We need a toy quadcopter with propeller guards for our space range, for children of eight and up who fly in the living room or a calm, dry garden. It should look like a small alien ship with a ray light in its nose, and a child should see at once which end is the front. It has to hold its height when the stick is released. A bump into a wall at 1 m/s must not bring the wall or the guard into the blades, and if a finger or curtain stops a propeller, all power to the motors must be off within half a second. It goes to the lab for EN 71-1.

Ready to fly it should stay under 125 g. It ships assembled, so keep it within 330 x 330 mm and 110 mm tall. It runs on one 3.7 V lithium cell, which comes out without tools and charges on a USB lead. I want six minutes of mixed flying at an average draw of 15 W. The 2.4 GHz hand transmitter is a separate job. Our repair desk must be able to change a worn motor with a screwdriver and a small press, no soldering.

We plan 100,000 a year and want the aircraft to leave the factory for under 12 dollars, battery included. We're a plastics moulder with an assembly line. Our presses stop at 150 MPa injection pressure, and the line has screwdrivers, soldering irons and small hand presses, but no welding equipment.

---

**What six minutes and a wall ask for**

I aim at 95 g. A first tally (shells 33, pods and lamp tips 9, drives 18, rotors 10, guards 11, legs 5, battery 14, board and screws 8, wires 3) comes nearer to 110 g, so I size everything for 110 g.

- Hover: 110 / 4 = 27.5 g, or 0.27 N, a rotor.
- Energy: 15 W for 0.1 h is 1.5 Wh.
- Hard landing: five times the weight on one leg, 5.4 N.
- Wall: the guard must absorb 110 g at 1 m/s, 0.055 J.

**1. Large, slow propellers on geared motors**

Small propellers straight on the motors would save the gears. But ideal hover power is thrust^1.5 / √(2 × air density × disc area): 3.4 W for four 120 mm propellers and 6.8 W for four of 60 mm. The large ones draw about 3 A, 11 W, in hover. Twice that empties a 1.85 Wh cell in five minutes, so small propellers lose.

A 120 mm propeller needs about 3.7 mN m at 7,000 rpm. A cheap 7 x 20 mm brushed motor gives 0.63 mN m an ampere, so direct drive would want 6.0 A. Its 0.73 ohm winding passes only 3.7 / 0.73 = 5.1 A when stalled. Brushless motors could do it, but each needs a three-phase controller, and the price aim rules them out.

So I use one 5:1 spur stage, 9 teeth on 45. At 1.4 A it gives 0.63 × (1.4 − 0.11) × 5 × 0.9 = 3.7 mN m. Lift is estimated at 45 g a rotor, 180 g in all, or 1.6 times the weight.

**2. Rotor square and guards**

The rotors stand on a 140 mm square, which leaves 20 mm between neighbouring discs. Each guard is a PP rail of 82 mm radius on three spokes, 0.5 mm from the level of the propeller's middle. A 77 mm rail would leave just under 14 mm free before the blades where a spoke joins it, and give an estimated 2 mm a newton, so one guard would stop only about 0.014 × √(500 / 0.11) = 0.94 m/s. Its arc is 115 degrees. A flat wall can meet a corner anywhere within 45 degrees of the diagonal, so 90 would just do, and the rest is margin.

Full rings lose. At this radius they would cross, since 2 × 82 is more than 140. Spread apart, they would add about 7 g of rail alone.

**3. Arms that close into a box**

A lower tray with a loose cover would be simple. The two halves, 5 and 4 mm deep with 0.9 mm walls, have second moments of about 40 and 21 mm⁴. Joined as one box of 14 x 9 mm they reach up to 470, before the holes in the deck. So the upper shell runs on over the pods. Two leg screws at each arm's root, two pod screws at its end and keyed tabs between tie the halves together.

ABS gives stiff shells. The melt enters the upper shell through a post in the canopy and has 115 mm to go to the rear rotors, so a thicker strip leads it along each arm.

**4. One drive unit, used four times**

A nylon carrier holds motor and rotor shaft 8.1 mm apart, so one moulding sets the gear mesh. The motor stands shaft down, and the gears run at the bottom of the pod.

- The 1.47 mm hardened shaft runs in two 1.5 mm bronze bushes, 20.9 mm apart at their middles. The propeller stands 16 mm above the upper one.
- Lift pulls the acetal wheel's hub against the lower bush. A pressed collar keeps the shaft up when the propeller is off.
- A D end drives the propeller. A screw across a notch in the shaft takes the lift.
- Blades have a round leading edge and a 0.5 mm land at the trailing edge, with EN 71-1 in mind.

**5. Battery, door and electronics**

The cell is a 500 mAh pouch of 7.5 x 25 x 42 mm, good for 12.5 A. Full power takes 5.7 A and a sudden run-up 8.1 A for 0.2 s. The plug is rated at 9 A and the fuse at 8 A.

A screwed door fails the no-tools request, so the door turns on a steel pin and a latch moulded into the lower shell holds it. The nose block shuts the pin in.

One board carries the radio, inertial sensor, barometer and motor switches. A shunt for each motor lets the controller limit current to 2 A and stop all four after a rotor has been blocked for 0.3 s.

Each arm carries a 28 AWG motor pair and a 30 AWG lamp pair. The two kinds have different plugs, so neither fits the other's socket. The battery lead is 22 AWG.

**6. Which end is the front**

Front propellers are orange-red and rear ones white. Lamps are blue in front and orange behind, with a red ray lamp in the nose block and an orange dome at the tail. The pods' lamp tips hang 52.5 mm below the shell seam, so the legs put the seam at 62 mm and leave 9.5 mm under the tips.

**Making**

- Steel moulds throughout: ABS for shells and door; PP for pods, lamp tips, guards, legs, nose block, propellers and spinners; PC for the dome; nylon for carriers and pinions; acetal for wheels and collars.
- All four corners share their pieces, so each needs one mould design. 100,000 aircraft a year take 400,000 lower pods; the number of cavities and the press time are still to be worked out before moulds are ordered. Only the propellers come in two hands.
- The lower shell, door, nose block and propellers need side pins or slides.
- Rotor shafts are headed from 420 stainless wire, knurled, hardened and ground.
- The flight board is four-layer FR4, 0.8 mm thick, etched, placed and reflowed.
- Bought: motors, bushes, battery, its USB charging lead, lamps, switch, plugs and sockets, aerial, foam pads, hinge pin and 30 tapping screws of 1.4 mm.

**Assembly and service**

1. Snap lamp tips on pods. Lay guards and pods on the upturned lower shell's pegs and drive the guard screws.
2. Screw in the soldered board. Fit battery, door, pin and nose block.
3. Press the four drives together aside, drop them in and plug in their leads.
4. Plug in the dome's lamp, close the shells, drive eight pod screws, then fit the legs with eight more.
5. Fit propellers, cross screws and spinners.

For a motor change, propellers, legs and those 16 screws come off. The motor unplugs and is drawn out of its carrier by the 8.6 mm of can that stands above it.

**Check against the brief**

- Size: met, 307 x 307 x 96 mm over rails and spinners.
- Mass under 125 g: met on the tally, about 110 g; my own 95 g is not reached.
- Six minutes at 15 W: 1.5 of 1.85 Wh, 81%; to be tested.
- Wall at 1 m/s: met on the estimate. Where a spoke joins the rail, just under 19 mm is free before the blades. The spokes reach out 66 mm, against 61 mm for a 77 mm rail, so the guard gives an estimated 2 × (66 / 61)³ = 2.5 mm a newton at most, and one guard stops about 0.019 × √(400 / 0.11) = 1.1 m/s. It must pass a wall test at 1 m/s before release.
- Hard landing, my own load of 5.4 N on one leg: not shown. The leg's stress, its screws' pull and its flex against the 9.5 mm under the lamp tips have yet to be calculated.
- Motors off within 0.5 s: 0.3 s planned; to be tested with the controller's software.
- Height hold and EN 71-1: to be tested.
- Alien-ship look, and front visible at once: served by colours and lamps; to be tried with children.
- Battery out without tools: met, by latch and plug. The box holds a bought USB lead with a BT2.0 socket for the battery's plug and a 4.2 V single-cell charger. It charges at 0.4 A, below the 0.5 A of a plain USB port, so a full charge takes at least 0.5 / 0.4 = 1.25 hours.
- Motor change without soldering: screws and plugs allow it, slowly; drawing the motor out of its tight press fit is to be tested.
- 150 MPa: the upper shell is estimated at 130 MPa; to be tested.
- Line without welding: no piece is welded; screws, snaps, presses and solder suit the line. But the dome, its lamp and the blue lamp in the lower shell's nose are glued, and glue isn't among the line's listed means. That stays open: the buyer must say whether the line can glue, or these three need snaps or press fits.
- 12 dollars: not costed; mouldings, bought parts and line time must be priced before release. Brushed motors and shared corner pieces serve it.

Weak spots: lift falls to an estimated 1.4 times the weight near the end of a charge. Press fit alone keeps the motor from turning, in nylon that widens when damp and warm. The pinion also depends on its press fit, so both bores need close control: 0.95 ± 0.03 mm in the pinion and 6.84 ± 0.04 mm between the socket's ridges. On a 1 mm shaft and a 7 mm can that leaves a grip of at least 0.02 and 0.12 mm when dry. Both fits must be shown to hold at the 2 A limit, damp and warm, before release.

design.py (build123d, millimetres) builds the pieces and their assembly, and ends with product, the parts list, where each made piece names the folder of its shop programs. Its other words: bodies: what moves as one, the first standing still; joins: how the copies of a body hold; joints: a tree, each at 0 in the pose drawn; after: joints that move first; holds_by: the pair that keeps a setting, or hand, or load; lifted: off the floor for this move; stops: copies that meet at the end of a range; couples: gears, screws, belts and cables; cables: drawn only; order: each copy with the way it comes from, and how far; show: about six seconds of the product at work; limbs: a latch, tab or flap that bends as part of its piece; yearly: how many are made in a year; spec: the ratings, loads, sizes and flows of such a product; drives: what moves each axis; balances: it walks, flies, swims or balances; tolerances: datums, sizes and fits that matter, by piece. Part 1 of 2:

FILE: design.py
"""Universe Ray toy quadcopter: four geared coreless drives with guards. The nose points to -y, the aircraft's left is +x."""

import math
from bisect import bisect
from functools import cache
from itertools import accumulate

from build123d import *


# Airframe. Heights count from the seam between the shells; R runs along an arm from the centre.
SEAM = 62  # above the floor
ROTOR_PITCH = 140
ARM_R = ROTOR_PITCH / math.sqrt(2)
ARMS = {"front left": 315, "front right": 225, "rear right": 135, "rear left": 45}
WALL, PP_WALL = 0.9, 0.7  # ABS and PP
ROUND, RIB_ROUND = WALL / 2, 0.3  # inside corners between walls, and at the feet of ribs and bosses
DRAFT = 1.5
ARM_W = 14
DECK_H, DECK_EDGE = 4, 2.5
TRAY_H, TRAY_EDGE = 5, 2
FLOOR = -TRAY_H + WALL
WAIST_FILLET, TAIL_FILLET = 34, 40
ARM_HOLE_D, ARM_HOLE_R, ARM_HOLE_PITCH, ARM_HOLE_ROWS = 2, 54.5, 8.2, 6.8
LEG_SCREWS = (37.5, 46.5)  # a leg's two screws clamp both shells at an arm's root, as the pod's two do at its end
ARM_TABS, TAB_L = (56, 81), 3  # key the shells together, so that an arm bends as one box up to its pod
SCREW_SEAT, PILLAR_TOP = -3.5, -2.6

# Tapping screws 1.4 and their bosses
SCREW_D, PILOT_D, CLEAR_D, BOSS_D, WELL_D = 1.4, 1.1, 1.6, 3.2, 3.2

# Fuselage rows: y, half width, height of the canopy, fullness
FUSELAGE = [(-56, 10, 7, 2.1), (-46, 14, 9.5, 2.1), (-38, 18.5, 13.5, 2.1), (-30, 21, 16.5, 2.2), (-20, 21, 18.5, 2.3), (-5, 20.5, 19, 2.4),
            (10, 19.5, 18, 2.5), (25, 18, 16, 2.7), (36, 16, 14, 2.9), (45, 14, 12, 3), (54, 12.5, 11, 3)]
NOSE_ROUND, TAIL_ROUND = 6, 5
BELLY_DEPTH, BELLY_FULL = 9, 3.5  # the belly is cut flat at the tray's floor
SPINE = [(-25, 6, 19.4), (-12, 7, 20.5), (0, 7.5, 20.2), (14, 8.5, 18.9), (26, 9, 17.1), (34, 9, 14.4)]  # y, half width, top
SPINE_BASE = 11
BROW, BROW_BASE = [(-53, 4.5, 9.3), (-47, 5.5, 11), (-40, 4.5, 11)], 4  # the blister behind the nose lamp
BROW_RIM_Y, BROW_RIM_SIZE, BROW_RIM_W, BROW_RIM_H = -49, (16, 18), 1, 0.5  # a bead round the blister
EYE_AT, EYE_SIZE, EYE_ANGLE = (14, -41), (11, 2.4), 62
GILL_W = 1.1
SIDE_GILLS = [(12 + 1.6 * k, -3 - 1.5 * k) for k in range(4)]
REAR_GILLS = [(13.6 - 0.25 * k, 18.5 + 3.6 * k) for k in range(4)]
SPINE_GILLS = [(3.8, 6 + 2.6 * k) for k in range(5)]
CROSS_GILL_Y = 22
CANOPY_POST_Y, CANOPY_POST_D, CANOPY_POST_FOOT = -21.5, 2.4, FLOOR + 0.6  # takes the melt into the canopy, and props it in a crash
LEADER_STARTS, LEADER_END, LEADER_W, LEADER_T = (30, 27.5), 83.5, 2.2, (0.8, 1.15)  # a strip leads the melt along each arm to its cap, thicker in the far, rear arms
DOME_Y, DOME_R, DOME_BASE, DOME_SKIRT, DOME_WALL, DOME_RIBS = 39, 11.5, 15, 1.5, 1.05, 6

# Pods. x runs outward from the rotor's axis.
POD_R = 13.2
CAP_SKIRT, CAP_H = 4.8, 9.5  # the caps are part of the upper shell
LOBE_X, LOBE_R, HUMP_H = -9.4, 5.9, 8.4
CAP_VENTS, CAP_VENT_R, CAP_VENT_SIZE = (0, 66, -66, 132, -132), 8.4, (5, 2.6)
CUP_STEP, CUP_BOTTOM, CUP_BAND_R = -14, -22, 12.2
CUP_VENTS, CUP_VENT_W = (55, -55, 138, -138), 2
POD_SCREW_R, POD_SCREWS = 10.1, (99, -99)  # through pod, lower shell and carrier into the upper shell
GUARD_BOSS_TOP = -0.4  # a third screw, at 0, holds guard and pod on the lower shell; its boss clocks the carrier
POD_PEG_R, POD_PEGS = 11.5, (62, -62, 135, -135)
GUARD_PEG_R, GUARD_PEGS = 11.2, (14, -14)
PEG_D, PEG_L, PEG_TAPER = 1.1, 1.3, 6
POD_OPENING_R = 8.3
POD_GRIP = (10.2, 2.95)  # a slot beside a screw well keeps the lamp's pair off the gear
TIP_PROFILE = [(8.4, 0), (8, -7.5), (7, -15.5), (5.2, -23)]  # radius, height
TIP_L, TIP_END_R, TIP_LAMP = 30.5, 3, -18
BEAD_R, BEAD, BEAD_Z, SPIGOT_L = 7.33, 0.3, -0.7, 2.4  # the tip's bead snaps over barbs on the pod
BEAD_RAMP = 40  # from the axis: the bead's back rides over the mould's core, stretched by under 5%
TIP_BARBS, TIP_BARB_ARC = (50, -50, 140, -140), 24

# Drive
MODULE, PINION_TEETH, GEAR_TEETH, SHIFT, BACKLASH, DEDENDUM = 0.3, 9, 45, 0.3, 0.09, 1.35
RATIO = GEAR_TEETH / PINION_TEETH
MOTOR_X = -MODULE * (PINION_TEETH + GEAR_TEETH) / 2
MOTOR_D, MOTOR_L, MOTOR_SHAFT_D, MOTOR_SHAFT_L, MOTOR_FACE = 7, 20, 1, 5, -14.5
SOCKET_R, SOCKET_PLAY, SOCKET_BAND = 4.6, 0.4, (-0.04, 0.04)
RIDGE_R, RIDGE_AT, MOTOR_GRIP = 0.6, 3.95, 0.16  # the lands of four ridges on the socket's springy wall grip the can, also when the nylon is damp and warm
PINION_GRIP = 0.05
PINION_BAND, SEAT_BAND = (-0.03, 0.03), (-0.035, 0.035)  # the pinion's bore, and the drive's other moulded press fits
BUSH_BORE, BUSH_D, BUSH_L, BUSH_GRIP = 1.5, 3, 2, 0.08  # sintered bronze, soaked in oil; pressed in on a mandrel that keeps the bore
TUBE_BOTTOM, TUBE_TOP, TUBE_R = -15.4, 7.5, 2.2
FLANGE_T, FLANGE_R, FLANGE_BORE = 1, 11.8, 20.4
GEAR_Z, GEAR_W, GEAR_HUB_Z, PINION_W = -18.5, 2, -19.3, 3.5
SHAFT_D = BUSH_BORE - 0.03  # hardened and ground; it runs in the bushes
SHAFT_TOP, SHAFT_HEAD, SHAFT_CHAMFER = 19, (2.4, 0.6), 0.2
SEAT_D, SEAT_L = 1.6, 3.5  # the wire's own size, knurled for the main gear
NOTCH, NOTCH_L = 0.4, 1.8  # for the propeller's screw
FLAT, FLAT_L = 0.3, 3  # the D end drives the propeller, and brings the notch under its screw
END_FLOAT, COLLAR_D, COLLAR_L, COLLAR_STEP, COLLAR_GRIP = 0.3, 3.4, 2.6, 0.5, 0.05  # the pressed collar keeps the shaft up

# Propellers
PROP_R, PROP_Z, STEM_BOTTOM, STEM_R, HUB_R, HUB_H = 60, 22.5, 10.7, 3, 3.8, 3
COTTER_Z, COTTER_SEAT = 14.5, 1.7  # the screw lies across the shaft's notch, and takes the lift
COTTER_X = SHAFT_D / 2 - NOTCH + SCREW_D / 2
# Blade rows: radius, leading and trailing edge across it, pitch angle, thickness
BLADE_ROOT = [(2.4, 2, -2, 33, 2.2), (8, 4.6, -6.8, 26, 1.4), (16, 5.6, -12, 22, 1.05)]
BLADE_SPAN = [BLADE_ROOT[-1], (30, 5.1, -9.7, 17, 0.9), (44, 4.5, -7.4, 13, 0.8), (58, 3.9, -5.1, 10, 0.8)]
BLADE_TIP = [BLADE_SPAN[-1], (PROP_R, 2.4, -3.4, 10, 0.8)]
BLADE_EDGE, CAMBER = 0.75, 0.05
BLADE_TAIL, BLADE_BEVEL = 0.5, 0.8  # the leading edge is round, the trailing edge bevelled to this land
SPINNER_R, SPINNER_H, SPIGOT_R, SPINNER_RING = 4, 8.5, 3.05, 0.14
TURNS = {"front left": -1, "front right": 1, "rear right": -1, "rear left": 1}  # 1 is anticlockwise from above; neighbours turn against each other
PROP_ANGLES = {"front left": 47, "front right": 131, "rear right": 47, "rear left": 131}

# Guards
RAIL_R, RAIL_Z, RAIL_SIZE, RAIL_ARC, BALL_D = 82, 23, (3.2, 2.2), 115, 4.4
SPOKE_W, SPOKE_ANGLE, SPOKE_Z = 2.2, 47, -2
SPOKE_DEPTHS = (4.4, 4.5, 4.4, 4.3, 3.9, 3.2, 2.5)  # at even steps from the root to the rail: as deep as a push on the rail asks
SPOKE_PATH = [(14.6, SPOKE_Z), (38, -1.7), (61, 1.6), (72, 7), (77.8, 15), (RAIL_R - 1.7, RAIL_Z)]
BAND_R, BAND_T, TONGUE_T, TONGUE_ARC = POD_R + 0.15, 1.5, 1.4, 44
POST_R, POST_D = 15.4, 3.8

# Legs. Rows: height under the arm, inner and outer R
LEG_ROWS = [(0, 34, 50.5), (-11, 40.5, 55), (-22, 47.5, 60), (-33, 55, 65.5), (-43, 61, 70.5), (-50, 64.5, 76.5), (TRAY_H - SEAM, 68, 80)]
LEG_T, LEG_WALL, LEG_PLATE = 7, 0.75, 1.8
LEG_RIDGES = [-16 - 3.6 * k for k in range(8)]

# Nose block. Rows: height, half width at the rear and at the front, y of the front
BLOCK_ROWS = [(-TRAY_H, 16, 12, -47.5), (-15, 15.7, 11.7, -47.3), (-29, 7.5, 6.5, -47)]
BLOCK_REAR, BLOCK_KNEE = -20, -36
BLOCK_RIBS = (-25, -29.5, -34, -38.5)
BLOCK_SCREW = (10.5, -32)
NOSE_RIB, NOSE_RIB_L, NOSE_RIB_TOP = (14.5, -23), 30, -0.6  # ties the nose to the bay's side
BARREL_Z, BARREL_R, BARREL_L = -20.5, 7, 3.5

# Battery bay and door
CELL, CELL_ROOM = (25, 42, 7.5), 43.5  # 752540 with its protection board and tape
BAY_W, BAY_FRONT, BAY_REAR, BAY_RIM, BAY_CORNERS = 26.6, -14, 41, -14, (1, 3)
CELL_FRONT = BAY_FRONT + (CELL_ROOM - CELL[1]) / 2
HINGE_Y, HINGE_Z, HINGE_R, HINGE_PIN_D, HINGE_PIN_L = -17.1, -14.5, 1.8, 1.5, 20
HINGE_HOLE_D, PIN_END_PLAY = 1.6, 0.4  # the pin is free in its lugs, between two ears of the nose block
LUG_X, LUG_T = 8, 2
KNUCKLE_X, KNUCKLE_L = 5.6, 4
DOOR_T, DOOR_OPEN = 1, 104
HEEL_T, HEEL_END, HEEL_RUN = 1.8, BAY_FRONT + 1.5, 6  # the door is thicker at its hinge, for when it is forced against its stop
DOOR_FLANGE, FLANGE_ENDS = 4.2, (BAY_FRONT + 1.3, BAY_REAR - 3.5)  # stiffen the door, and fill the finger notches in the bay's sides
LATCH_Y, LATCH_W, LATCH_T, LATCH_END, LATCH_OPEN, LATCH_STROKE = BAY_REAR + 3.8, 15, 1.1, -19.5, 6, 1.15
LATCH_RIB_X, LATCH_RIB_L, LATCH_RIB_TOP = 5, 9, -0.8  # keep the floor from turning under the latch
BARB_W, BARB, CATCH_Z, LATCH_PLAY = 6, 1.2, -16.4, 0.4
BATTERY_SOCKET, SOCKET_X, PLUG_GRIP = (7.5, 6.2, 4), -3.5, 5.5  # BT2.0, two 1 mm banana pins
PLUG_Y = BAY_REAR - ROUND - BATTERY_SOCKET[1] / 2
LEAD_WINDOW_X, LEAD_WINDOW = -9.4, (5.6, 6.8)  # lets the socket through
PAD = (16, 8, 2.2)  # the shut door squeezes it by 30%
LEAD_POST_Y, LEAD_POST_D = 29, 2.4  # two posts grip the battery lead, and take a pull off its solder joints

# Flight board
BOARD_W, BOARD_L, BOARD_T, BOARD_Z = 32, 38, 0.8, 0
BOARD_SCREWS = [(x, y) for x in (-13.2, 13.2) for y in (-16.2, 16.2)]
SWITCH_X, SWITCH_SIZE, SWITCH_LEVER, SWITCH_TRAVEL, SWITCH_PITCH = 18.6, (8.5, 3.7, 3.5), (2, 1.5, 3), 2, 2.5
# Motors and lamps have plugs of two series, so that neither goes into the other's socket: PicoBlade and JST ZH
SOCKET_SIZE = {"motor": (4.25, 3.2, 4.2), "lamp": (4.5, 3.5, 4.5)}
SOCKET_PITCH, SOCKET_PIN, SOCKET_HOLE_D = {"motor": 1.25, "lamp": 1.5}, {"motor": 0.32, "lamp": 0.5}, {"motor": 0.5, "lamp": 0.73}
SOCKET_PIN_Y, PLUG_TOP = {"motor": -0.45, "lamp": 0.45}, 5.7
EAR_X, EAR_L = 21.2, 11
SOCKETS = {**{f"{arm} motor": (math.copysign(8.2, math.cos(math.radians(a))), math.copysign(15.8, math.sin(math.radians(a)))) for arm, a in ARMS.items()},
           **{f"{arm} lamp": (math.copysign(12.7, math.cos(math.radians(a))), math.copysign(11.4, math.sin(math.radians(a)))) for arm, a in ARMS.items()},
           "nose lamp": (-2.75, -15.8), "ray lamp": (2.75, -15.8), "dome lamp": (2.75, 15.8)}
SOCKETS_OF = {kind: [name for name in SOCKETS if name.endswith(kind)] for kind in SOCKET_SIZE}
BATTERY_PADS = [(-3.9, 16.2), (-1.3, 16.2)]  # plus, minus
AERIAL_AT, AERIAL_RISE, AERIAL_L = (-13.6, -5.6), 10.5, 31
BAROMETER_AT = (8.6, -4.4)
LED_D, LED_HOLE_D, LED_FLANGE_D, LED_PITCH, LED_LEGS = 3, 3.2, 3.8, 2.5, 4
LED_GRIP, LED_SEAT_L = 0.09, 2.4  # in PP
NOSE_LAMP_Y = -52.5
WIRE_D, MOTOR_WIRE_D, LEAD_D = 0.6, 0.8, 1.2  # 30, 28 and 22 AWG
GRIP_W = 1  # the slots that grip leads


def slope(degrees):
    return math.tan(math.radians(degrees))


def polar(r, degrees):
    return r * math.cos(math.radians(degrees)), r * math.sin(math.radians(degrees))


def on_arms(x=0, y=0):
    """That place on each of the four arms."""
    return [Rot(0, 0, angle) * Pos(x, y) for angle in ARMS.values()]


def both_sides(x, y, angle=0):
    return [Pos(x, y) * Rot(0, 0, angle), Pos(-x, y) * Rot(0, 0, -angle)]


def post(d, root, end, draft=0.6):
    """A round boss or core pin on the z axis, d across at its end and wider toward its root."""
    length = abs(end - root)
    return Solid.make_cone(d / 2 + length * slope(draft), d / 2, length, Plane((0, 0, root), x_dir=(1, 0, 0), z_dir=(0, 0, end - root)))


def fin(length, width, root, end, draft=0.6):
    """A rib or slot about the z axis, length x width at its end and larger toward its root."""
    high = abs(end - root)
    foot = Face.make_rect(length + 2 * high * slope(draft), width + 2 * high * slope(draft))
    return Solid.extrude_taper(foot, (0, 0, high), draft).transform_shape(Plane((0, 0, root), x_dir=(1, 0, 0), z_dir=(0, 0, end - root)).reverse_transform)


def level(edges, z):
    """Those of the edges that lie flat at that height."""
    return [e for e in edges if all(abs((e @ t).Z - z) < 0.01 for t in (0, 0.3, 0.6, 1))]


def feet(part, z):
    """The edges round all that stands free on the largest face at that height."""
    floor = max((face for face in part.faces().filter_by(Plane.XY) if abs(face.center().Z - z) < 0.01), key=lambda face: face.area)
    return [e for wire in floor.inner_wires() for e in wire.edges()]


def section(y, half, base, top, n):
    """Half a superellipse across the fuselage at y, which leans in from its base by the draft."""
    high = top - base
    lean = min(slope(DRAFT) * abs(high), 0.6 * half)
    turns = [k * math.pi / 400 for k in range(401)]
    rise = [math.sin(t) ** (2 / n) if 0 < k < 400 else 0 for k, t in enumerate(turns)]
    fine = [Vector((half - lean * r) * math.copysign(abs(math.cos(t)) ** (2 / n), math.cos(t)), y, base + high * r) for t, r in zip(turns, rise)]
    run = [0, *accumulate((b - a).length for a, b in zip(fine, fine[1:]))]
    spots = [(bisect(run, s := run[-1] * k / 12) - 1, s) for k in range(1, 12)]
    points = [fine[0], *(fine[i] + (fine[i + 1] - fine[i]) * ((s - run[i]) / (run[i + 1] - run[i])) for i, s in spots), fine[-1]]
    ways = [Vector(-lean, 0, way * high).normalized() * (run[-1] / 12) for way in (1, -1)]
    return Wire([Edge.make_spline(points, ways, parameters=list(range(13)), scale=False), Edge.make_line(fine[-1], fine[0])])


def even(rows, count=80):
    """Rows at even steps, on curves that pass through the given ones without overshoot."""
    steps = [math.hypot(b[0] - a[0], max(abs(b[1] - a[1]), abs(b[2] - a[2]))) for a, b in zip(rows, rows[1:])]
    rates = [[(v - u) / h for u, v in zip(a, b)] for a, b, h in zip(rows, rows[1:], steps)]
    slopes = [rates[0], *([2 * p * q / (p + q) if p * q > 0 else 0 for p, q in zip(a, b)] for a, b in zip(rates, rates[1:])), rates[-1]]
    out = []
    for i in range(count):
        s, k = i * sum(steps) / (count - 1), 0
        while k < len(steps) - 1 and s > steps[k]:
            s, k = s - steps[k], k + 1
        t, h = s / steps[k], steps[k]
        out.append([(1 + 2 * t) * (1 - t) ** 2 * a + t * (1 - t) ** 2 * h * p + t * t * (3 - 2 * t) * b + t * t * (t - 1) * h * q
                    for a, b, p, q in zip(rows[k], rows[k + 1], slopes[k], slopes[k + 1])])
    return out


def hull(rows, front, rear, inset, base=0, side=1):
    """A smooth half body along y through rows (y, half width, height, fullness), domed at both ends; inset gives the room inside a wall."""
    def lean(k, i):
        a, b = rows[max(k - 1, 0)], rows[min(k + 1, len(rows) - 1)]
        return math.hypot(1, (b[i] - a[i]) / (b[0] - a[0]))

    def dome(row, depth, way):
        y, half, high, n = row
        return [(y + way * (inset + (depth - inset) * (1 - math.sqrt(1 - f * f))), half * f, high * f, n) for f in (0.2, 0.35, 0.5, 0.65, 0.8, 0.9, 0.97, 1)]

    less = [(y, half - inset * lean(k, 1), high - inset * lean(k, 2), n) for k, (y, half, high, n) in enumerate(rows)]
    laid = even(dome(less[0], front, 1) + less[1:-1] + dome(less[-1], rear, -1)[::-1])
    return Solid.make_loft([section(y, half, base, base + side * high, n) for y, half, high, n in laid])


@cache
def cross(reach, height, edge, inset):
    """The four arms and the waist between them as one plate on the seam, with rounded long edges."""
    with BuildPart() as plate:
        with BuildSketch() as plan:
            for angle in (45, 135):
                Rectangle(2 * (reach - inset), ARM_W - 2 * inset, rotation=angle)
            fillet([v for v in plan.vertices() if abs(v.Y) < 0.1], WAIST_FILLET + inset)
            fillet([v for v in plan.vertices() if abs(v.X) < 0.1 and v.Y > 0], TAIL_FILLET + inset)
            fillet([v for v in plan.vertices() if abs(v.X) < 0.1 and v.Y < 0], ARM_W + inset)
        extrude(amount=height - inset, taper=DRAFT)
        fillet([e for e in plate.edges().group_by(Axis.Z)[-1] if e.length > ARM_W], edge - inset)
    return plate.part


@cache
def cap_body(inset=0):
    """The dome that ends an arm of the upper shell."""
    r, skirt, crown = POD_R - inset, CAP_SKIRT - 0.6 * inset, CAP_H - 1.1 * inset
    with BuildPart() as hump:  # over the motor
        with BuildSketch():
            SlotCenterPoint((LOBE_X / 2 - 1.5, 0), (LOBE_X, 0), 2 * (LOBE_R - inset))
        extrude(amount=HUMP_H - inset, taper=DRAFT)
        fillet(hump.edges().group_by(Axis.Z)[-1], 2.6 - inset)
    with BuildPart() as body:
        with BuildSketch(Plane.XZ):
            with BuildLine():
                Polyline((3, crown), (0, crown), (0, 0), (r, 0), (r - skirt * slope(DRAFT), skirt))
                Spline((r - skirt * slope(DRAFT), skirt), (3, crown), tangents=[(-0.55, 0.84), (-1, 0)])
            make_face()
        revolve()
        add(hump.part)
    return body.part


@cache
def upper_body(inset=0):
    deck = DECK_H - inset
    with BuildPart() as body:
        add(cross(ARM_R, DECK_H, DECK_EDGE, inset))
        add(hull(FUSELAGE, NOSE_ROUND, TAIL_ROUND, inset))
        fillet(ShapeList(level(body.edges(), deck)).sort_by_distance((0, 0, deck))[:2], ROUND + inset)  # the canopy's foot
        with Locations(*on_arms(ARM_R)):
            add(cap_body(inset))
        fillet([e for e in level(body.edges().filter_by(GeomType.CIRCLE), deck) if e.radius < LOBE_R], ROUND + inset)  # the humps' feet
        add(hull([(y, half, top - SPINE_BASE, 2.6) for y, half, top in SPINE], 7, 4, inset, SPINE_BASE))
        add(hull([(y, half, top - BROW_BASE, 2.2) for y, half, top in BROW], 4, 4, inset, BROW_BASE))
        with Locations((0, DOME_Y)):  # the dome's collar
            add(post(2 * (DOME_R + 0.4 - inset), 3, DOME_BASE - inset, DRAFT))
            add(post(2 * (DOME_R + 0.2 + inset), DOME_BASE + 6, DOME_BASE - inset, 10), mode=Mode.SUBTRACT)
            add(post(2 * (DOME_R - DOME_WALL - 0.12 - inset), DOME_BASE - 2, DOME_BASE + DOME_SKIRT - inset, 0.5))
        if inset in (0, WALL):  # the collar's foot
            fillet(body.edges().filter_by(GeomType.BSPLINE).sort_by_distance((0, DOME_Y + DOME_R, DOME_BASE - 5))[0], ROUND + inset)
        if inset == WALL:  # under its lid
            fillet(level(body.edges(), DOME_BASE + DOME_SKIRT - WALL), ROUND)
    return body.part


@cache
def lower_body(inset=0):
    with BuildPart() as body:
        add(hull([(y, half, BELLY_DEPTH, BELLY_FULL) for y, half, _, _ in FUSELAGE], NOSE_ROUND, TAIL_ROUND, inset, side=-1))
        split(bisect_by=Plane.XY.offset(inset - TRAY_H))
        with Locations(*on_arms(ARM_R)):
            add(post(2 * (POD_R - inset - (TRAY_H - inset) * slope(DRAFT)), 0, inset - TRAY_H, DRAFT))
        if inset == WALL:  # nose, tail and arm ends are rounded inside; outside, the nose block, the bay and the pods seat up to their edges
            Box(ARM_R, ARM_W, ARM_R, mode=Mode.SUBTRACT)
            fillet([e for e in level(body.edges(), FLOOR) if e.geom_type != GeomType.LINE], ROUND)
        add(cross(ARM_R, TRAY_H, TRAY_EDGE, inset).mirror(Plane.XY))
    return body.part


def canopy_openings():
    """Eyes, gills, the holes in the arms and the caps' vents, as prisms along z."""
    with BuildSketch() as holes:
        with Locations(*both_sides(*EYE_AT, EYE_ANGLE)):
            Ellipse(EYE_SIZE[0] / 2, EYE_SIZE[1] / 2)
        for gills, length, angle in ((SIDE_GILLS, 4, 65), (REAR_GILLS, 4.5, 50), (SPINE_GILLS, 2.8, 0)):
            with Locations(*[place for x, y in gills for place in both_sides(x, y, angle)]):
                SlotOverall(length, GILL_W)
        with Locations((0, CROSS_GILL_Y)):
            SlotOverall(7, GILL_W)
        with Locations(*on_arms(ARM_HOLE_R + 1.5 * ARM_HOLE_PITCH)):
            with GridLocations(ARM_HOLE_PITCH, ARM_HOLE_ROWS, 4, 2):
                Circle(ARM_HOLE_D / 2)
        with Locations(*on_arms(ARM_R)):
            Circle(COLLAR_D / 2 + 0.7)
            with Locations(*[Rot(0, 0, angle) * Pos(CAP_VENT_R, 0) for angle in CAP_VENTS]):
                SlotOverall(*CAP_VENT_SIZE)
    return [Solid.extrude(face.moved(Pos(0, 0, 1)), (0, 0, 25)) for face in holes.faces()]


def brow_rim():
    """A horseshoe that stands proud of the canopy, open toward the nose lamp."""
    width, length = BROW_RIM_SIZE
    with BuildPart() as rim:
        with BuildSketch(Plane.XY.offset(3)):
            with Locations((0, BROW_RIM_Y)):
                Ellipse(width / 2, length / 2)
                Ellipse(width / 2 - BROW_RIM_W, length / 2 - BROW_RIM_W, mode=Mode.SUBTRACT)
            with Locations((0, BROW_RIM_Y - 2)):
                Rectangle(2 * width, length, align=(Align.CENTER, Align.MAX), mode=Mode.SUBTRACT)
        extrude(amount=15)
        add(hull(FUSELAGE, NOSE_ROUND, TAIL_ROUND, -BROW_RIM_H), mode=Mode.INTERSECT)
    return rim.part


def cap_bosses():
    with BuildPart() as bosses:
        with Locations(*[Rot(0, 0, angle) * Pos(POD_SCREW_R, 0) for angle in POD_SCREWS]):
            add(post(BOSS_D, CAP_H, FLOOR + FLANGE_T))
            with Locations((1.8, 0)):
                add(fin(1.6, WALL, CAP_H, 0.1))
            add(post(PILOT_D, FLOOR + FLANGE_T, 5, 0.1), mode=Mode.SUBTRACT)
            add(post(PILOT_D, FLOOR + FLANGE_T, FLOOR + FLANGE_T + 0.3, 30), mode=Mode.SUBTRACT)
        with Locations((MOTOR_X + MOTOR_D / 2 - 0.3, 0)):  # keeps the motor in its socket
            add(fin(1.2, 2, CAP_H, MOTOR_FACE + MOTOR_L + 0.3))
        with BuildPart(mode=Mode.PRIVATE) as room:
            add(cap_body(WALL / 2))
            Cylinder(POD_R - 1, 6, align=(Align.CENTER, Align.CENTER, Align.MAX))
        add(room.part, mode=Mode.INTERSECT)
    return bosses.part


def nose_lamp_hole():
    return Solid.make_cylinder(LED_HOLE_D / 2, 8, Plane((0, NOSE_LAMP_Y, 0), x_dir=(1, 0, 1), z_dir=(0, -1, 0)))


@cache
def make_upper_shell():
    roof = DECK_H - WALL / 2
    with BuildPart() as inside:
        for k, arm in enumerate(on_arms()):
            start, thick = LEADER_STARTS[k // 2], LEADER_T[k // 2]
            with Locations(arm * Pos((start + LEADER_END) / 2, 0)):
                add(fin(LEADER_END - start, LEADER_W, roof, DECK_H - WALL - thick, 5))
        with Locations(*[place for r in LEG_SCREWS for place in on_arms(r)]):
            add(post(BOSS_D - 0.1, roof, PILLAR_TOP, 1))
            add(post(PILOT_D - 0.08, PILLAR_TOP, DECK_H - WALL), mode=Mode.SUBTRACT)
        for side in (1, -1):  # tabs that set the shells flush
            with Locations(*[place for r in ARM_TABS for place in on_arms(r, side * (ARM_W / 2 - WALL - 0.65))]):
                add(fin(TAB_L, 0.9, 3.1, -1.5))
                with Locations((0, side * 0.5)):
                    add(fin(TAB_L - 0.4, 0.9, 2, 0.1))
        with Locations((0, CANOPY_POST_Y)):
            add(post(CANOPY_POST_D, 18, CANOPY_POST_FOOT))
        with Locations(*on_arms(ARM_R)):
            add(cap_bosses())
    with BuildPart() as shell:
        add(upper_body())
        add(brow_rim())
        add(upper_body(WALL), mode=Mode.SUBTRACT)
        add(canopy_openings(), mode=Mode.SUBTRACT)
        add(inside.part)
        add(nose_lamp_hole(), mode=Mode.SUBTRACT)
        with Locations((0, DOME_Y, DOME_BASE + DOME_SKIRT)):
            Hole(LED_HOLE_D / 2, 2)
    return shell.part


def bay_plan(grow):
    with BuildSketch() as plan:
        with Locations((0, (BAY_FRONT + BAY_REAR) / 2)):
            Rectangle(BAY_W + 2 * grow, BAY_REAR - BAY_FRONT + 2 * grow)
        for end, radius in zip((0, -1), BAY_CORNERS):
            fillet(plan.vertices().group_by(Axis.Y)[end], radius + grow)
    return plan.face()


def bay_block(root_grow, rim_grow, root, rim):
    return Solid.make_loft([bay_plan(grow).outer_wire().moved(Pos(0, 0, z)) for grow, z in ((root_grow, root), (rim_grow, rim))], ruled=True)


def finger_notch(grow=0):
    """The side view of a door flange, drawn across the bay."""
    front, rear = FLANGE_ENDS
    corners = [(front - grow, 0), (rear + grow, 0), (rear + grow - 14, DOOR_FLANGE + grow), (front - grow + 2.5, DOOR_FLANGE + grow)]
    return Solid.extrude(Face(Wire.make_polygon([(-BAY_W, y, BAY_RIM + up) for y, up in corners])), (2 * BAY_W, 0, 0))


@cache
def make_lower_shell():
    with BuildPart() as shell:
        add(lower_body())
        add(lower_body(WALL), mode=Mode.SUBTRACT)

        # Battery bay with the cell's stops and the plug's cradle
        add(bay_block(WALL + 0.1, WALL - 0.05, -TRAY_H + 0.2, BAY_RIM))
        with Locations((0, LATCH_Y + LATCH_T / 2)):  # the door's latch
            add(fin(LATCH_W, LATCH_T, -TRAY_H + 0.2, LATCH_END))
        fillet(feet(shell.part, -TRAY_H), ROUND)
        with BuildPart(mode=Mode.PRIVATE) as bay:
            add(bay_block(0, 0.1, -TRAY_H, BAY_RIM))
            fillet(level(bay.edges(), -TRAY_H), ROUND)
        add(bay.part, mode=Mode.SUBTRACT)
        add(finger_notch(0.25), mode=Mode.SUBTRACT)
        with Locations((0, BAY_FRONT)):  # lets air in between the hinge's lugs
            add(fin(12, 4, BAY_RIM - 1, -TRAY_H - 1.5, 3), mode=Mode.SUBTRACT)
        with Locations(*both_sides(BAY_W / 2 - 1, BAY_FRONT + CELL_ROOM + WALL / 2)):
            add(fin(3, WALL, -TRAY_H + 0.2, -10))
        with Locations((SOCKET_X, PLUG_Y - BATTERY_SOCKET[1] / 2 - 0.15, -TRAY_H)):
            Box(4, WALL, 3, align=(Align.CENTER, Align.MAX, Align.MAX))
        with Locations(*both_sides(LUG_X + LUG_T / 2, HINGE_Y)):  # hinge lugs
            add(fin(LUG_T, 2 * HINGE_R + 0.1, -TRAY_H + 0.2, HINGE_Z))
            with Locations((0, HINGE_R)):
                add(fin(LUG_T - 0.3, 1.8, -TRAY_H + 0.2, BAY_RIM + 0.3))
            with Locations((0, 0, HINGE_Z)):
                Cylinder(HINGE_R, LUG_T - 0.1, rotation=(0, 90, 0))
        with Locations(Pos(0, HINGE_Y, HINGE_Z) * Rot(0, 90, 0)):
            Cylinder(HINGE_HOLE_D / 2, HINGE_PIN_L + 4, mode=Mode.SUBTRACT)

        # The latch's ribs and barb, and two gussets that stop it before it is bent too far
        with Locations(*both_sides(LATCH_RIB_X, LATCH_Y)):
            add(fin(WALL, LATCH_RIB_L, FLOOR - 0.2, LATCH_RIB_TOP))
        with BuildSketch(Plane.YZ):
            Polygon((LATCH_Y + 0.3, CATCH_Z), (LATCH_Y - BARB, CATCH_Z), (LATCH_Y - BARB, CATCH_Z - 0.5), (LATCH_Y + 0.3, CATCH_Z - 2.4), align=None)
        extrude(amount=BARB_W / 2, both=True)
        with Locations(*both_sides(BARB_W / 2, LATCH_Y + LATCH_T + LATCH_STROKE)):
            add(Solid.make_loft([Wire.make_rect(t, reach, Plane((0, reach / 2 - lean, z))) for t, reach, lean, z in ((WALL + 0.2, 5, 0.1, -TRAY_H + 0.2), (WALL, 1, 0, BAY_RIM - 1))], ruled=True))

        # Pillars, bosses, ribs and keys
        with Locations(*[place for r in LEG_SCREWS for place in on_arms(r)]):
            add(post(WELL_D + 2 * WALL, FLOOR - 0.2, PILLAR_TOP))
        with Locations(*BOARD_SCREWS):
            add(post(BOSS_D, FLOOR - 0.2, BOARD_Z))
        with Locations(*both_sides(*NOSE_RIB)):
            add(fin(WALL, NOSE_RIB_L, FLOOR - 0.2, NOSE_RIB_TOP))
        with Locations((0, LEAD_POST_Y), (-LEAD_POST_D - GRIP_W - 0.06, LEAD_POST_Y)):
            add(post(LEAD_POST_D, FLOOR - 0.2, 0))
        with Locations((SWITCH_X, 0)):  # take a finger's force off the switch's pins
            with GridLocations(0, SWITCH_SIZE[0] + WALL + 0.4, 1, 2):
                add(fin(SWITCH_SIZE[1], WALL, FLOOR - 0.2, BOARD_Z))
        with Locations((0, NOSE_LAMP_Y + 0.5)):  # backs the nose lamp's flange, between its legs
            add(fin(1.4, WALL, FLOOR - 0.2, -0.4))
        fillet(feet(shell.part, FLOOR), RIB_ROUND)
        with Locations(*[place for r in LEG_SCREWS for place in on_arms(r)]):
            add(post(WELL_D, -TRAY_H, SCREW_SEAT), mode=Mode.SUBTRACT)
            Hole(CLEAR_D / 2)
        with Locations(*BOARD_SCREWS):
            add(post(PILOT_D, BOARD_Z, FLOOR, 0.1), mode=Mode.SUBTRACT)
        with Locations(*[place for r in ARM_TABS for place in on_arms(r)]):
            with GridLocations(TAB_L + WALL + 0.45, ARM_W - 2 * WALL - 0.8, 2, 2):
                add(fin(WALL, 1.2, FLOOR - 0.1, -0.1))
        with Locations(*on_arms(ARM_R + POD_SCREW_R)):
            add(post(BOSS_D, FLOOR - 0.2, GUARD_BOSS_TOP))
            with Locations((1.8, 0)):
                add(fin(1.4, 1.6, FLOOR - 0.2, GUARD_BOSS_TOP - 0.3))
            Hole(PILOT_D / 2)

        # Openings
        with BuildSketch(Plane.XY.offset(-TRAY_H - ROUND)):
            with Locations(*on_arms(ARM_R)):
                Circle(POD_OPENING_R)
                with Locations((MOTOR_X, 0)):
                    Circle(SOCKET_R + 0.3)
                with Locations(*[polar(POD_SCREW_R, angle) for angle in POD_SCREWS]):
                    Circle(CLEAR_D / 2)
            with Locations(*both_sides(*BLOCK_SCREW)):
                Circle(CLEAR_D / 2)
            with Locations((0, -35)):  # ray lamp's lead
                RectangleRounded(17, 21, 3)
            with Locations((LEAD_WINDOW_X, PLUG_Y - 0.5)):  # battery lead
                RectangleRounded(*LEAD_WINDOW, 1.5)
            with Locations((0, LATCH_Y - 0.15)):  # over the latch's barb
                Rectangle(BARB_W + 2, BARB + 0.9, align=(Align.CENTER, Align.MAX))
            with Locations((SWITCH_X, 0)):
                Rectangle(SWITCH_LEVER[1] + 1, SWITCH_LEVER[0] + SWITCH_TRAVEL + 1)
            with Locations((0, 6.5)):  # windows over the cell
                with GridLocations(12.6, 19, 2, 2):
                    RectangleRounded(10.2, 17, 2)
        extrude(amount=WALL + ROUND, mode=Mode.SUBTRACT)
        add(nose_lamp_hole(), mode=Mode.SUBTRACT)
        pegs = [polar(r, angle) for r, angles in ((POD_PEG_R, POD_PEGS), (GUARD_PEG_R, GUARD_PEGS)) for angle in angles]
        with Locations(*[place * Pos(*peg) for peg in pegs for place in on_arms(ARM_R)]):
            add(post(PEG_D, -TRAY_H + 0.2, -TRAY_H - PEG_L, PEG_TAPER))  # locate the lower pods and the guards
    return shell.part


@cache
def make_battery_door():
    with BuildPart() as door:
        add(bay_block(WALL, WALL - 0.09, BAY_RIM, BAY_RIM - HEEL_T))
        with BuildSketch(Plane.YZ):
            heel, plate = BAY_RIM - HEEL_T, BAY_RIM - DOOR_T
            Polygon((HEEL_END, heel), (LATCH_Y, heel), (LATCH_Y, plate), (HEEL_END + HEEL_RUN, plate), align=None)
        extrude(amount=BAY_W, both=True, mode=Mode.SUBTRACT)
        with BuildPart(mode=Mode.PRIVATE) as flanges:
            with BuildSketch(Plane.XZ.offset(-BAY_REAR)) as channel:
                inner, outer, lean = BAY_W / 2 - 0.2, BAY_W / 2 + WALL, DOOR_FLANGE * slope(0.6)
                with Locations((0, BAY_RIM)):
                    Polygon((0, 0), (0, -DOOR_T / 2), (outer, -DOOR_T / 2), (outer, 0), (outer - lean, DOOR_FLANGE), (inner + lean, DOOR_FLANGE), (inner, 0), align=None)
                fillet(channel.vertices().sort_by_distance((inner, BAY_RIM))[0], ROUND)
            extrude(amount=BAY_REAR - BAY_FRONT)
            mirror(about=Plane.YZ)
            add(finger_notch(), mode=Mode.INTERSECT)
        add(flanges.part)
        with Locations((0, LATCH_Y - LATCH_PLAY - 2.5)):  # the tongue that the latch catches
            add(fin(BARB_W + 1, 5, BAY_RIM, CATCH_Z + 0.25))
        with Locations(*both_sides(KNUCKLE_X, 0)):  # knuckles
            with Locations(Pos(0, HINGE_Y, HINGE_Z) * Rot(0, 90, 0)):
                Cylinder(HINGE_R, KNUCKLE_L)
            with Locations((0, HINGE_Y + 1.5, BAY_RIM - HEEL_T / 2)):
                Box(KNUCKLE_L, 3, HEEL_T)
        with Locations(Pos(0, HINGE_Y, HINGE_Z) * Rot(0, 90, 0)):
            Cylinder(HINGE_PIN_D / 2 + 0.1, HINGE_PIN_L, mode=Mode.SUBTRACT)
        with BuildSketch(Plane.XY.offset(BAY_RIM)):
            for y, rows in ((-3.5, 4), (25, 7)):  # vents, before and behind the pad
                with Locations((0, y)):
                    with GridLocations(11.5, 3.8, 2, rows):
                        SlotOverall(9, 2)
        extrude(amount=-HEEL_T, mode=Mode.SUBTRACT)
    return door.part


@cache
def block_body(inset=0):
    rows = [*BLOCK_ROWS[:-1], (BLOCK_ROWS[-1][0] + inset, BLOCK_ROWS[-1][1] + inset / 2, *BLOCK_ROWS[-1][2:])]
    with BuildPart() as body:
        for z, rear, front, y in rows:
            back = BLOCK_REAR - inset + (z + TRAY_H) * slope(3)
            half = [(rear - 1.1 * inset, back), (rear - 1.1 * inset, BLOCK_KNEE), (front - inset, y + inset)]
            with BuildSketch(Plane.XY.offset(z)) as plan:
                Polygon(*half[::-1], *[(-a, b) for a, b in half], align=None)
                fillet(plan.vertices(), 2.5 - inset)
        loft(ruled=True)
    return body.part


def barrel_plane(out=0):
    return Plane((0, BLOCK_ROWS[1][3] + 0.6 - out, BARREL_Z), x_dir=(1, 0, 0), z_dir=(0, -1, 0))


@cache
def make_nose_block():
    with BuildPart() as block:
        add(block_body())
        with BuildPart(mode=Mode.PRIVATE) as ribs:
            with Locations(*[(0, y) for y in BLOCK_RIBS]):
                add(fin(40, 1.3, -TRAY_H, BARREL_Z - 2))
            add(block_body(-0.8), mode=Mode.INTERSECT)
        add(ribs.part)
        with Locations(*both_sides(HINGE_PIN_L / 2 + PIN_END_PLAY + WALL / 2, HINGE_Y - 2)):  # ears that shut the hinge pin in
            add(fin(WALL, 5.6, -TRAY_H, HINGE_Z - 1))
        add(block_body(PP_WALL), mode=Mode.SUBTRACT)
        with BuildPart(mode=Mode.PRIVATE) as bosses:
            with Locations(*both_sides(*BLOCK_SCREW)):
                add(post(BOSS_D, BLOCK_ROWS[-1][0], -TRAY_H))
                add(post(PILOT_D, -TRAY_H, -TRAY_H - 6.5, 0.1), mode=Mode.SUBTRACT)
            add(block_body(PP_WALL / 2), mode=Mode.INTERSECT)
        add(bosses.part)
        with Locations(barrel_plane().location):  # two rings round the ray lamp
            for r, length in ((BARREL_R, BARREL_L), (BARREL_R - 2.6, BARREL_L + 1)):
                with BuildPart(mode=Mode.PRIVATE) as ring:
                    add(post(2 * r, 0, length, 1))
                    add(post(2 * (r - 1.1), length, 0, 1), mode=Mode.SUBTRACT)
                add(ring.part)
            add(post(LED_D + 2 * PP_WALL, 0, LED_SEAT_L))  # the lamp is pressed into this sleeve
            Cylinder(LED_D / 2 - LED_GRIP / 2, 2 * LED_SEAT_L, mode=Mode.SUBTRACT)
    return block.part


def dome_body(inset=0):
    r = DOME_R - inset
    with BuildPart() as body:
        with BuildSketch(Plane.XZ):
            with BuildLine():
                Polyline((0, DOME_SKIRT + r), (0, 0), (r, 0), (r, DOME_SKIRT))
                CenterArc((0, DOME_SKIRT), r, 0, 90)
            make_face()
        revolve()
    return body.part


@cache
def make_dome():
    with BuildPart() as ribs:  # break the light into rays
        with PolarLocations(DOME_R / 2 + 1.5, DOME_RIBS):
            add(fin(DOME_R - 3, DOME_WALL, DOME_SKIRT + DOME_R, DOME_SKIRT + 3))
        add(dome_body(DOME_WALL / 2), mode=Mode.INTERSECT)
        add(dome_body(DOME_WALL + 0.8), mode=Mode.SUBTRACT)
    with BuildPart() as dome:
        add(dome_body())
        add(dome_body(DOME_WALL), mode=Mode.SUBTRACT)
        add(ribs.part)
    return dome.part


@cache
def cup_body(inset=0):
    """The lower pod: a stepped cup with the motor's lobe, three screw wells and the spigot for the lamp tip."""
    top_r, bottom = POD_R - 0.2 - inset, CUP_BOTTOM + 1.1 * inset
    with BuildPart() as lobe:
        with BuildSketch(Plane.XY.offset(-TRAY_H)):
            SlotCenterPoint((LOBE_X / 2 - 1.5, 0), (LOBE_X, 0), 2 * (LOBE_R + 0.1 - inset))
        extrude(amount=bottom + TRAY_H, taper=1)
        fillet(lobe.edges().group_by(Axis.Z)[0], 1.3 - inset)
    with BuildPart() as body:
        with BuildSketch(Plane.XZ) as profile:
            step, band = CUP_STEP + inset, CUP_BAND_R - inset
            Polygon((0, -TRAY_H), (0, bottom), (band - 0.25, bottom), (band, step), (top_r - 0.2, step + 0.4), (top_r, -TRAY_H), align=None)
            fillet(profile.vertices().group_by(Axis.Y)[0].sort_by(Axis.X)[-1], 1.3 - inset)
        revolve()
        add(lobe.part)
        add(post(2 * (BEAD_R - 0.05 - inset), bottom + 0.2, CUP_BOTTOM - SPIGOT_L, 0.5))
        for angle in (0, *POD_SCREWS):
            seat = -TRAY_H - PP_WALL - (TONGUE_T if angle == 0 else 0)
            with Locations(Rot(0, 0, angle) * Pos(POD_SCREW_R, 0)):
                add(post(WELL_D + 2 * inset, CUP_BOTTOM - 3 * (inset > 0), seat + inset, 0.5), mode=Mode.SUBTRACT)
                with Locations((2, 0)):
                    add(fin(4, WELL_D - 0.2 + 2 * inset, CUP_BOTTOM, CUP_STEP + inset, 0.5), mode=Mode.SUBTRACT)
    return body.part


def cup_vents():
    return [fin(2.2, CUP_VENT_W, CUP_BOTTOM - 1, CUP_STEP - 1.5, 3.5).moved(Rot(0, 0, angle) * Pos(CUP_BAND_R - 0.5, 0)) for angle in CUP_VENTS]


def sector(inner, outer, bottom, top, arc):
    """Part of a ring about z, to both sides of +x."""
    face = Face(Wire.make_polygon([(inner, 0, bottom), (outer, 0, bottom), (outer, 0, top), (inner, 0, top)]))
    return Solid.revolve(face, arc, Axis.Z).rotate(Axis.Z, -arc / 2)


@cache
def make_lower_pod():
    with BuildPart() as barb:
        with BuildSketch(Plane.XZ):
            catch = BEAD_Z - 0.03
            crest = catch - BEAD / slope(BEAD_RAMP)
            Polygon((BEAD_R - 0.3, catch), (BEAD_R, catch), (BEAD_R + BEAD, crest), (BEAD_R + BEAD, crest - 0.3), (BEAD_R - 0.3, 0.1 - SPIGOT_L), align=None)
        revolve(revolution_arc=TIP_BARB_ARC)
    with BuildPart() as grips:
        with Locations(*[Rot(0, 0, angle) * Pos(POD_GRIP[0], math.copysign(POD_GRIP[1] + (GRIP_W + PP_WALL) / 2 + 0.05, angle)) for angle in POD_SCREWS]):
            add(fin(3, PP_WALL, CUP_BOTTOM, CUP_STEP - 1.5))
        add(cup_body(PP_WALL / 4), mode=Mode.INTERSECT)
    with BuildPart() as cup:
        add(cup_body())
        add(cup_body(PP_WALL), mode=Mode.SUBTRACT)
        add(grips.part)
        with Locations(*[Rot(0, 0, angle) * Pos(0, 0, CUP_BOTTOM) for angle in TIP_BARBS]):
            add(barb.part, rotation=(0, 0, -TIP_BARB_ARC / 2))
            add(sector(BEAD_R, BEAD_R + 1.05, -0.1, 1, TIP_BARB_ARC + 6), mode=Mode.SUBTRACT)
        add(cup_vents(), mode=Mode.SUBTRACT)
        add(sector(7, POD_R + 1, -TRAY_H - TONGUE_T, 0, TONGUE_ARC + 2), mode=Mode.SUBTRACT)  # for the guard's tongue
        with Locations(*[polar(POD_SCREW_R, angle) for angle in (0, *POD_SCREWS)]):
            Hole(CLEAR_D / 2, 9)
    return cup.part


def tip_body(inset=0):
    side = [(r - inset * (1 + 0.01 * k), z + 0.08 * k * inset) for k, (r, z) in enumerate(TIP_PROFILE)]
    centre, ball = TIP_END_R - TIP_L, TIP_END_R - inset
    with BuildPart() as body:
        with BuildSketch(Plane.XZ):
            with BuildLine():
                end = CenterArc((0, centre), ball, -90, 62)
                Spline(*side, end @ 1, tangents=[(-0.03, -1), -(end % 1)])
                Polyline(end @ 0, (0, 0), side[0])
            make_face()
        revolve()
    return body.part


@cache
def make_lamp_tip():
    with BuildPart() as ribs:  # crush ribs; the lamp's flange sits on them
        with PolarLocations(LED_D / 2 + 4 - 0.05, 3):
            add(fin(8, PP_WALL, -TIP_L, TIP_LAMP, 0.5))
        with Locations((0, 0, TIP_LAMP)):
            Hole(LED_D / 2 - LED_GRIP / 2, 3)
        add(tip_body(PP_WALL / 2), mode=Mode.INTERSECT)
    with BuildPart() as tip:
        add(tip_body())
        add(tip_body(PP_WALL), mode=Mode.SUBTRACT)
        with BuildSketch(Plane.XZ):
            Polygon((BEAD_R + 0.6, 0), (BEAD_R + 0.3, 0), (BEAD_R, -0.45), (BEAD_R, BEAD_Z), (BEAD_R + 0.6, BEAD_Z - 0.6 / slope(BEAD_RAMP)), align=None)
        revolve()
        add(ribs.part)
    return tip.part


@cache
def make_drive_carrier():
    top = FLOOR + FLANGE_T
    with BuildPart() as carrier:
        with BuildSketch(Plane.XY.offset(FLOOR)):
            Circle(FLANGE_R)
            Circle(FLANGE_BORE / 2, mode=Mode.SUBTRACT)
            with Locations(*[Rot(0, 0, angle) * Pos(5, 0) for angle in (0, *POD_SCREWS)]):
                Rectangle(9, 2)
                with Locations((POD_SCREW_R - 5, 0)):
                    Circle(BOSS_D / 2 + 0.1)
            with Locations((POD_SCREW_R, 0)):  # a fork round the boss of the guard's screw
                Circle(BOSS_D / 2 + 1.3)
                with Locations((BOSS_D / 2, 0)):
                    SlotCenterToCenter(BOSS_D, BOSS_D + 0.3, mode=Mode.SUBTRACT)
            Circle(FLANGE_R, mode=Mode.INTERSECT)
        extrude(amount=FLANGE_T)
        for end in (TUBE_TOP, TUBE_BOTTOM):
            add(post(2 * TUBE_R, FLOOR, end))
        with Locations(*[Rot(0, 0, angle) * Pos(4.6, 0) for angle in (0, *POD_SCREWS)]):  # ribs under the spokes
            add(fin(5, 0.7, FLOOR, FLOOR - 2))
        with Locations((MOTOR_X, 0)):
            add(post(2 * SOCKET_R - 0.3, FLOOR, TUBE_BOTTOM))
            add(post(2 * SOCKET_R + 0.1, FLOOR, top))
        with Locations((-3, 0)):  # a web keeps the gears' centres
            add(fin(2.4, 1.2, FLOOR, TUBE_BOTTOM))
        with Locations(*[polar(POD_SCREW_R, angle) for angle in POD_SCREWS]):
            Hole(CLEAR_D / 2)

        # Seats for the bushes, 1.5 x 3 x 2
        add(post(BUSH_D - 0.85, TUBE_TOP, TUBE_BOTTOM, 0.55), mode=Mode.SUBTRACT)
        for end, way in ((TUBE_TOP, -1), (TUBE_BOTTOM, 1)):
            with Locations((0, 0, end + way * BUSH_L / 2)):
                Cylinder((BUSH_D - BUSH_GRIP) / 2, BUSH_L, mode=Mode.SUBTRACT)
            add(post(BUSH_D - BUSH_GRIP, end, end + way * 0.3, 30), mode=Mode.SUBTRACT)

        # Motor socket with four ridges
        with BuildPart(mode=Mode.PRIVATE) as bore:
            add(post(MOTOR_D + SOCKET_PLAY, top, MOTOR_FACE, 0.5))
            with PolarLocations(RIDGE_AT, 4, 45):
                with Locations((0, 0, MOTOR_FACE)):
                    Cylinder(RIDGE_R, MOTOR_L / 2, align=(Align.CENTER, Align.CENTER, Align.MIN), mode=Mode.SUBTRACT)
                add(Solid.make_cone(RIDGE_R, 0.1, 1, Plane((0, 0, MOTOR_FACE + MOTOR_L / 2))), mode=Mode.SUBTRACT)
            add(Solid.make_cylinder((MOTOR_D - MOTOR_GRIP) / 2, top - MOTOR_FACE, Plane((0, 0, MOTOR_FACE))))
        with Locations((MOTOR_X, 0)):
            add(bore.part, mode=Mode.SUBTRACT)
            Hole(2.1)
    return carrier.part


def gear_face(teeth, shift, thinning):
    """Involute teeth of 20 degrees, the first on +x."""
    pitch, angle = MODULE * teeth / 2, math.radians(20)
    base, root, tip = pitch * math.cos(angle), pitch - MODULE * (DEDENDUM - shift), pitch + MODULE * (1 + shift)
    thick = MODULE * (math.pi / 2 + 2 * shift * math.tan(angle)) - thinning
    involute = lambda a: math.tan(a) - a
    half = lambda r: math.degrees(thick / (2 * pitch) + involute(angle) - involute(math.acos(min(base / r, 1))))
    radii = [max(base, root) + (tip - max(base, root)) * f for f in (0, 0.4, 1)]
    with BuildSketch() as wheel:
        with BuildLine():
            for k in range(teeth):
                at, step = 360 * k / teeth, 360 / teeth
                for side in (-1, 1):
                    ThreePointArc(*[polar(r, at + side * half(r)) for r in radii])
                    if root < base:
                        Line(polar(root, at + side * half(root)), polar(base, at + side * half(base)))
                Line(polar(tip, at - half(tip)), polar(tip, at + half(tip)))
                Line(polar(root, at + half(root)), polar(root, at + step - half(root)))
        make_face()
    return wheel.sketch

@cache
def make_main_gear():
    with BuildPart() as gear:
        extrude(gear_face(GEAR_TEETH, -SHIFT, 2 * BACKLASH / 3), GEAR_W)
        for face, floor in ((0, 0.6), (GEAR_W, GEAR_W - 0.6)):
            add(post(10.3, face, floor, 5), mode=Mode.SUBTRACT)
        with PolarLocations(3.6, 6):
            Hole(1.15)
        add(post(4.2, GEAR_W / 2, GEAR_HUB_Z - GEAR_Z))
        add(post(3.2, GEAR_W / 2, TUBE_BOTTOM - GEAR_Z - 0.5))
        add(post(2.6, GEAR_W, TUBE_BOTTOM - GEAR_Z))  # bears on the bush only
        Hole(SEAT_D / 2 - 0.03)
        add(post(SEAT_D - 0.06, GEAR_HUB_Z - GEAR_Z, GEAR_HUB_Z - GEAR_Z + 0.3, 30), mode=Mode.SUBTRACT)
    return gear.part


@cache
def make_pinion():
    with BuildPart() as pinion:
        extrude(gear_face(PINION_TEETH, SHIFT, BACKLASH / 3), PINION_W)
        Hole((MOTOR_SHAFT_D - PINION_GRIP) / 2)
    return pinion.part


@cache
def make_rotor_shaft():  # origin on top of the head
    with BuildPart() as shaft:
        Cylinder(SHAFT_D / 2, SHAFT_TOP - GEAR_HUB_Z, align=(Align.CENTER, Align.CENTER, Align.MIN))
        chamfer(shaft.edges().group_by(Axis.Z)[-1], SHAFT_CHAMFER)
        Cylinder(SEAT_D / 2, SEAT_L, align=(Align.CENTER, Align.CENTER, Align.MIN))
        Cylinder(SHAFT_HEAD[0] / 2, SHAFT_HEAD[1], align=(Align.CENTER, Align.CENTER, Align.MAX))
        with Locations((0, SHAFT_D - NOTCH, COTTER_Z - GEAR_HUB_Z)):
            Box(SHAFT_D, SHAFT_D, NOTCH_L, mode=Mode.SUBTRACT)
        with Locations((0, FLAT - SHAFT_D, SHAFT_TOP - GEAR_HUB_Z)):
            Box(SHAFT_D, SHAFT_D, 2 * FLAT_L, mode=Mode.SUBTRACT)
    return shaft.part


@cache
def make_collar():
    with BuildPart() as collar:
        add(post(COLLAR_D, COLLAR_STEP, COLLAR_L))
        add(post(2.6, COLLAR_STEP, 0))  # bears on the bush only
        Hole((SHAFT_D - COLLAR_GRIP) / 2)
        add(post(SHAFT_D - COLLAR_GRIP, 0, 0.3, 20), mode=Mode.SUBTRACT)
    return collar.part


def blade_points(row, lift=0, crown=0):
    """Trailing edge, middle and leading edge of a clockwise blade's section."""
    r, lead, trail, pitch, _ = row
    middle = (lead + trail) / 2
    return [Vector(r, -y, y * slope(pitch) + lift + rise) for y, rise in ((trail, 0), (middle, CAMBER * (lead - trail) + crown), (lead, 0))]


def blade_section(row):
    crown, (tail, middle, nose) = (row[4] - BLADE_EDGE) / 2, blade_points(row)
    over, under = (blade_points(row, side * BLADE_EDGE / 2, side * crown) for side in (1, -1))
    for face in (over, under):
        face[0] += (middle - tail).normalized() * BLADE_BEVEL
        face[2] += (middle - nose).normalized() * BLADE_EDGE / 2
    corners = [under[0], *(tail + (0, 0, side * BLADE_TAIL / 2) for side in (-1, 1)), over[0]]
    return Wire([Edge.make_three_point_arc(*over), Edge.make_three_point_arc(over[2], nose, under[2]), Edge.make_three_point_arc(*under[::-1]),
                 *(Edge.make_line(a, b) for a, b in zip(corners, corners[1:]))])


def cotter_plane(turn=-1):
    """The seat of a propeller's screw, on the side that its hand gives."""
    return Plane((-turn * COTTER_X, COTTER_SEAT, COTTER_Z - PROP_Z), x_dir=(1, 0, 0), z_dir=(0, 1, 0))


@cache
def make_propeller_a():  # clockwise; origin in the middle of the hub
    bottom = STEM_BOTTOM - PROP_Z
    with BuildPart() as blade:
        for rows in (BLADE_ROOT, BLADE_SPAN, BLADE_TIP):
            add(Solid.make_loft([blade_section(row) for row in rows]))
    with BuildPart() as bore:  # round, then a ramp that leads into the D
        with Locations((0, 0, bottom)):
            Cylinder(SHAFT_D / 2 + 0.02, SHAFT_TOP - STEM_BOTTOM, align=(Align.CENTER, Align.CENTER, Align.MIN))
        with BuildSketch(Plane.XZ):
            flat, end = FLAT - SHAFT_D / 2 - 0.03, SHAFT_TOP - PROP_Z
            Polygon((flat, end), (flat - 0.4, end), (flat - 0.4, end - FLAT_L), (flat, end - FLAT_L + 0.7), align=None)
        extrude(amount=SHAFT_D, both=True, mode=Mode.SUBTRACT)
    with BuildPart() as prop:
        with BuildSketch(Plane.XZ):
            Polygon((0, bottom), (STEM_R - 0.15, bottom), (STEM_R, -HUB_H - 0.6), (HUB_R - 0.04, -HUB_H), (HUB_R, 0), (HUB_R - 0.04, HUB_H),
                    (SPIGOT_R - SPINNER_RING, HUB_H), (SPIGOT_R - SPINNER_RING, HUB_H + 0.6), (SPIGOT_R, HUB_H + 0.75), (SPIGOT_R, HUB_H + 1.5), (SPIGOT_R - 0.2, HUB_H + 1.8), (0, HUB_H + 1.8), align=None)
        revolve()
        with PolarLocations(0, 2):
            add(blade.part)
        add(post(4, HUB_H + 1.8, SHAFT_TOP - PROP_Z + 1, 1), mode=Mode.SUBTRACT)
        add(bore.part, mode=Mode.SUBTRACT)
        add(post(SHAFT_D + 0.04, bottom, bottom + 0.3, 30), mode=Mode.SUBTRACT)
        with Locations(cotter_plane().location):
            Cylinder(PILOT_D / 2, 4 * STEM_R, mode=Mode.SUBTRACT)
            add(post(WELL_D - 0.3, STEM_R, 0, 1), mode=Mode.SUBTRACT)
    return prop.part


@cache
def make_propeller_b():  # anticlockwise
    with BuildPart() as prop:
        mirror(make_propeller_a(), Plane.YZ)
    return prop.part


@cache
def make_spinner():
    bore, ring = SPIGOT_R - 0.03, SPIGOT_R - 0.03 - SPINNER_RING  # the ring sits in a groove of the propeller
    with BuildPart() as spinner:
        with BuildSketch(Plane.XZ):
            with BuildLine():
                Spline((SPINNER_R, 0), (3.1, 4.6), (0, SPINNER_H), tangents=[(-0.04, 1), (-1, 0.25)], tangent_scalars=(1, 0.6))
                Line((0, SPINNER_H), (0, SPINNER_H - 1.3))
                Spline((0, SPINNER_H - 1.3), (2.2, 4.3), (bore - 0.1, 1.9), tangents=[(1, -0.3), (0.2, -1)], tangent_scalars=(0.6, 1))
                Polyline((bore - 0.1, 1.9), (bore, 1.6), (bore, 0.7), (ring, 0.55), (ring, 0.3), (bore, 0), (SPINNER_R, 0))
            make_face()
        revolve()
    return spinner.part


def spoke_path():
    return Edge.make_spline([Vector(r, 0, z) for r, z in SPOKE_PATH], tangents=[Vector(1, 0, 0), Vector(0.25, 0, 1)])


@cache
def make_guard():
    path, low = spoke_path(), -TRAY_H - TONGUE_T
    with BuildPart() as spoke:
        for k, depth in enumerate(SPOKE_DEPTHS):
            at = k / (len(SPOKE_DEPTHS) - 1)
            with BuildSketch(Plane(path @ at, x_dir=(0, 1, 0), z_dir=path % at)):
                Ellipse(SPOKE_W / 2, depth / 2)
        sweep(path=path, multisection=True)
        with Locations(path @ 1):
            Sphere(SPOKE_DEPTHS[-1] / 2 + 0.12, rotation=(20, 20, 0))
    with BuildPart() as rail:
        with BuildSketch(Plane.XZ):
            with Locations((RAIL_R, RAIL_Z)):
                Ellipse(RAIL_SIZE[1] / 2, RAIL_SIZE[0] / 2, rotation=90)
        revolve(revolution_arc=RAIL_ARC)
    with BuildPart() as hub:  # a band round the pod, with an apron under it
        outer = BAND_R + BAND_T
        for bottom, arc in ((low, 2 * SPOKE_ANGLE), (-12, TONGUE_ARC - 4)):
            with BuildSketch(Plane.XZ.rotated((0, 0, -arc / 2))):
                Polygon((BAND_R + 0.1, bottom), (outer - 0.1 + (bottom - low) * 0.02, bottom), (outer + 0.2, SPOKE_Z), (outer, 0.5), (BAND_R + 0.1, 0.5), (BAND_R, low + 0.7), align=None)
            revolve(revolution_arc=arc)
        add(sector(POD_OPENING_R + 0.1, BAND_R + 0.4, low, -TRAY_H, TONGUE_ARC))
        with Locations((POD_SCREW_R, 0)):
            Hole(CLEAR_D / 2)
        with Locations(*[polar(GUARD_PEG_R, angle) for angle in GUARD_PEGS]):
            Hole(PEG_D / 2 + PEG_L * slope(PEG_TAPER) + 0.08)
        with Locations(*[polar(POST_R, side * SPOKE_ANGLE) for side in (1, -1)]):
            add(post(POST_D, SPOKE_Z, 2))
            add(post(POST_D, SPOKE_Z, low - 0.2))
    with BuildPart() as guard:
        add(hub.part)
        with PolarLocations(0, 3, -SPOKE_ANGLE, 2 * SPOKE_ANGLE, endpoint=True):
            add(spoke.part)
        add(rail.part, rotation=(0, 0, -RAIL_ARC / 2))
        with Locations(*[(*polar(RAIL_R, side * RAIL_ARC / 2), RAIL_Z) for side in (1, -1)]):
            Sphere(BALL_D / 2)
        with Locations((RAIL_R - 0.2, 0)):  # nub
            add(post(1.8, RAIL_Z, RAIL_Z + 4.5, 4))
    return guard.part
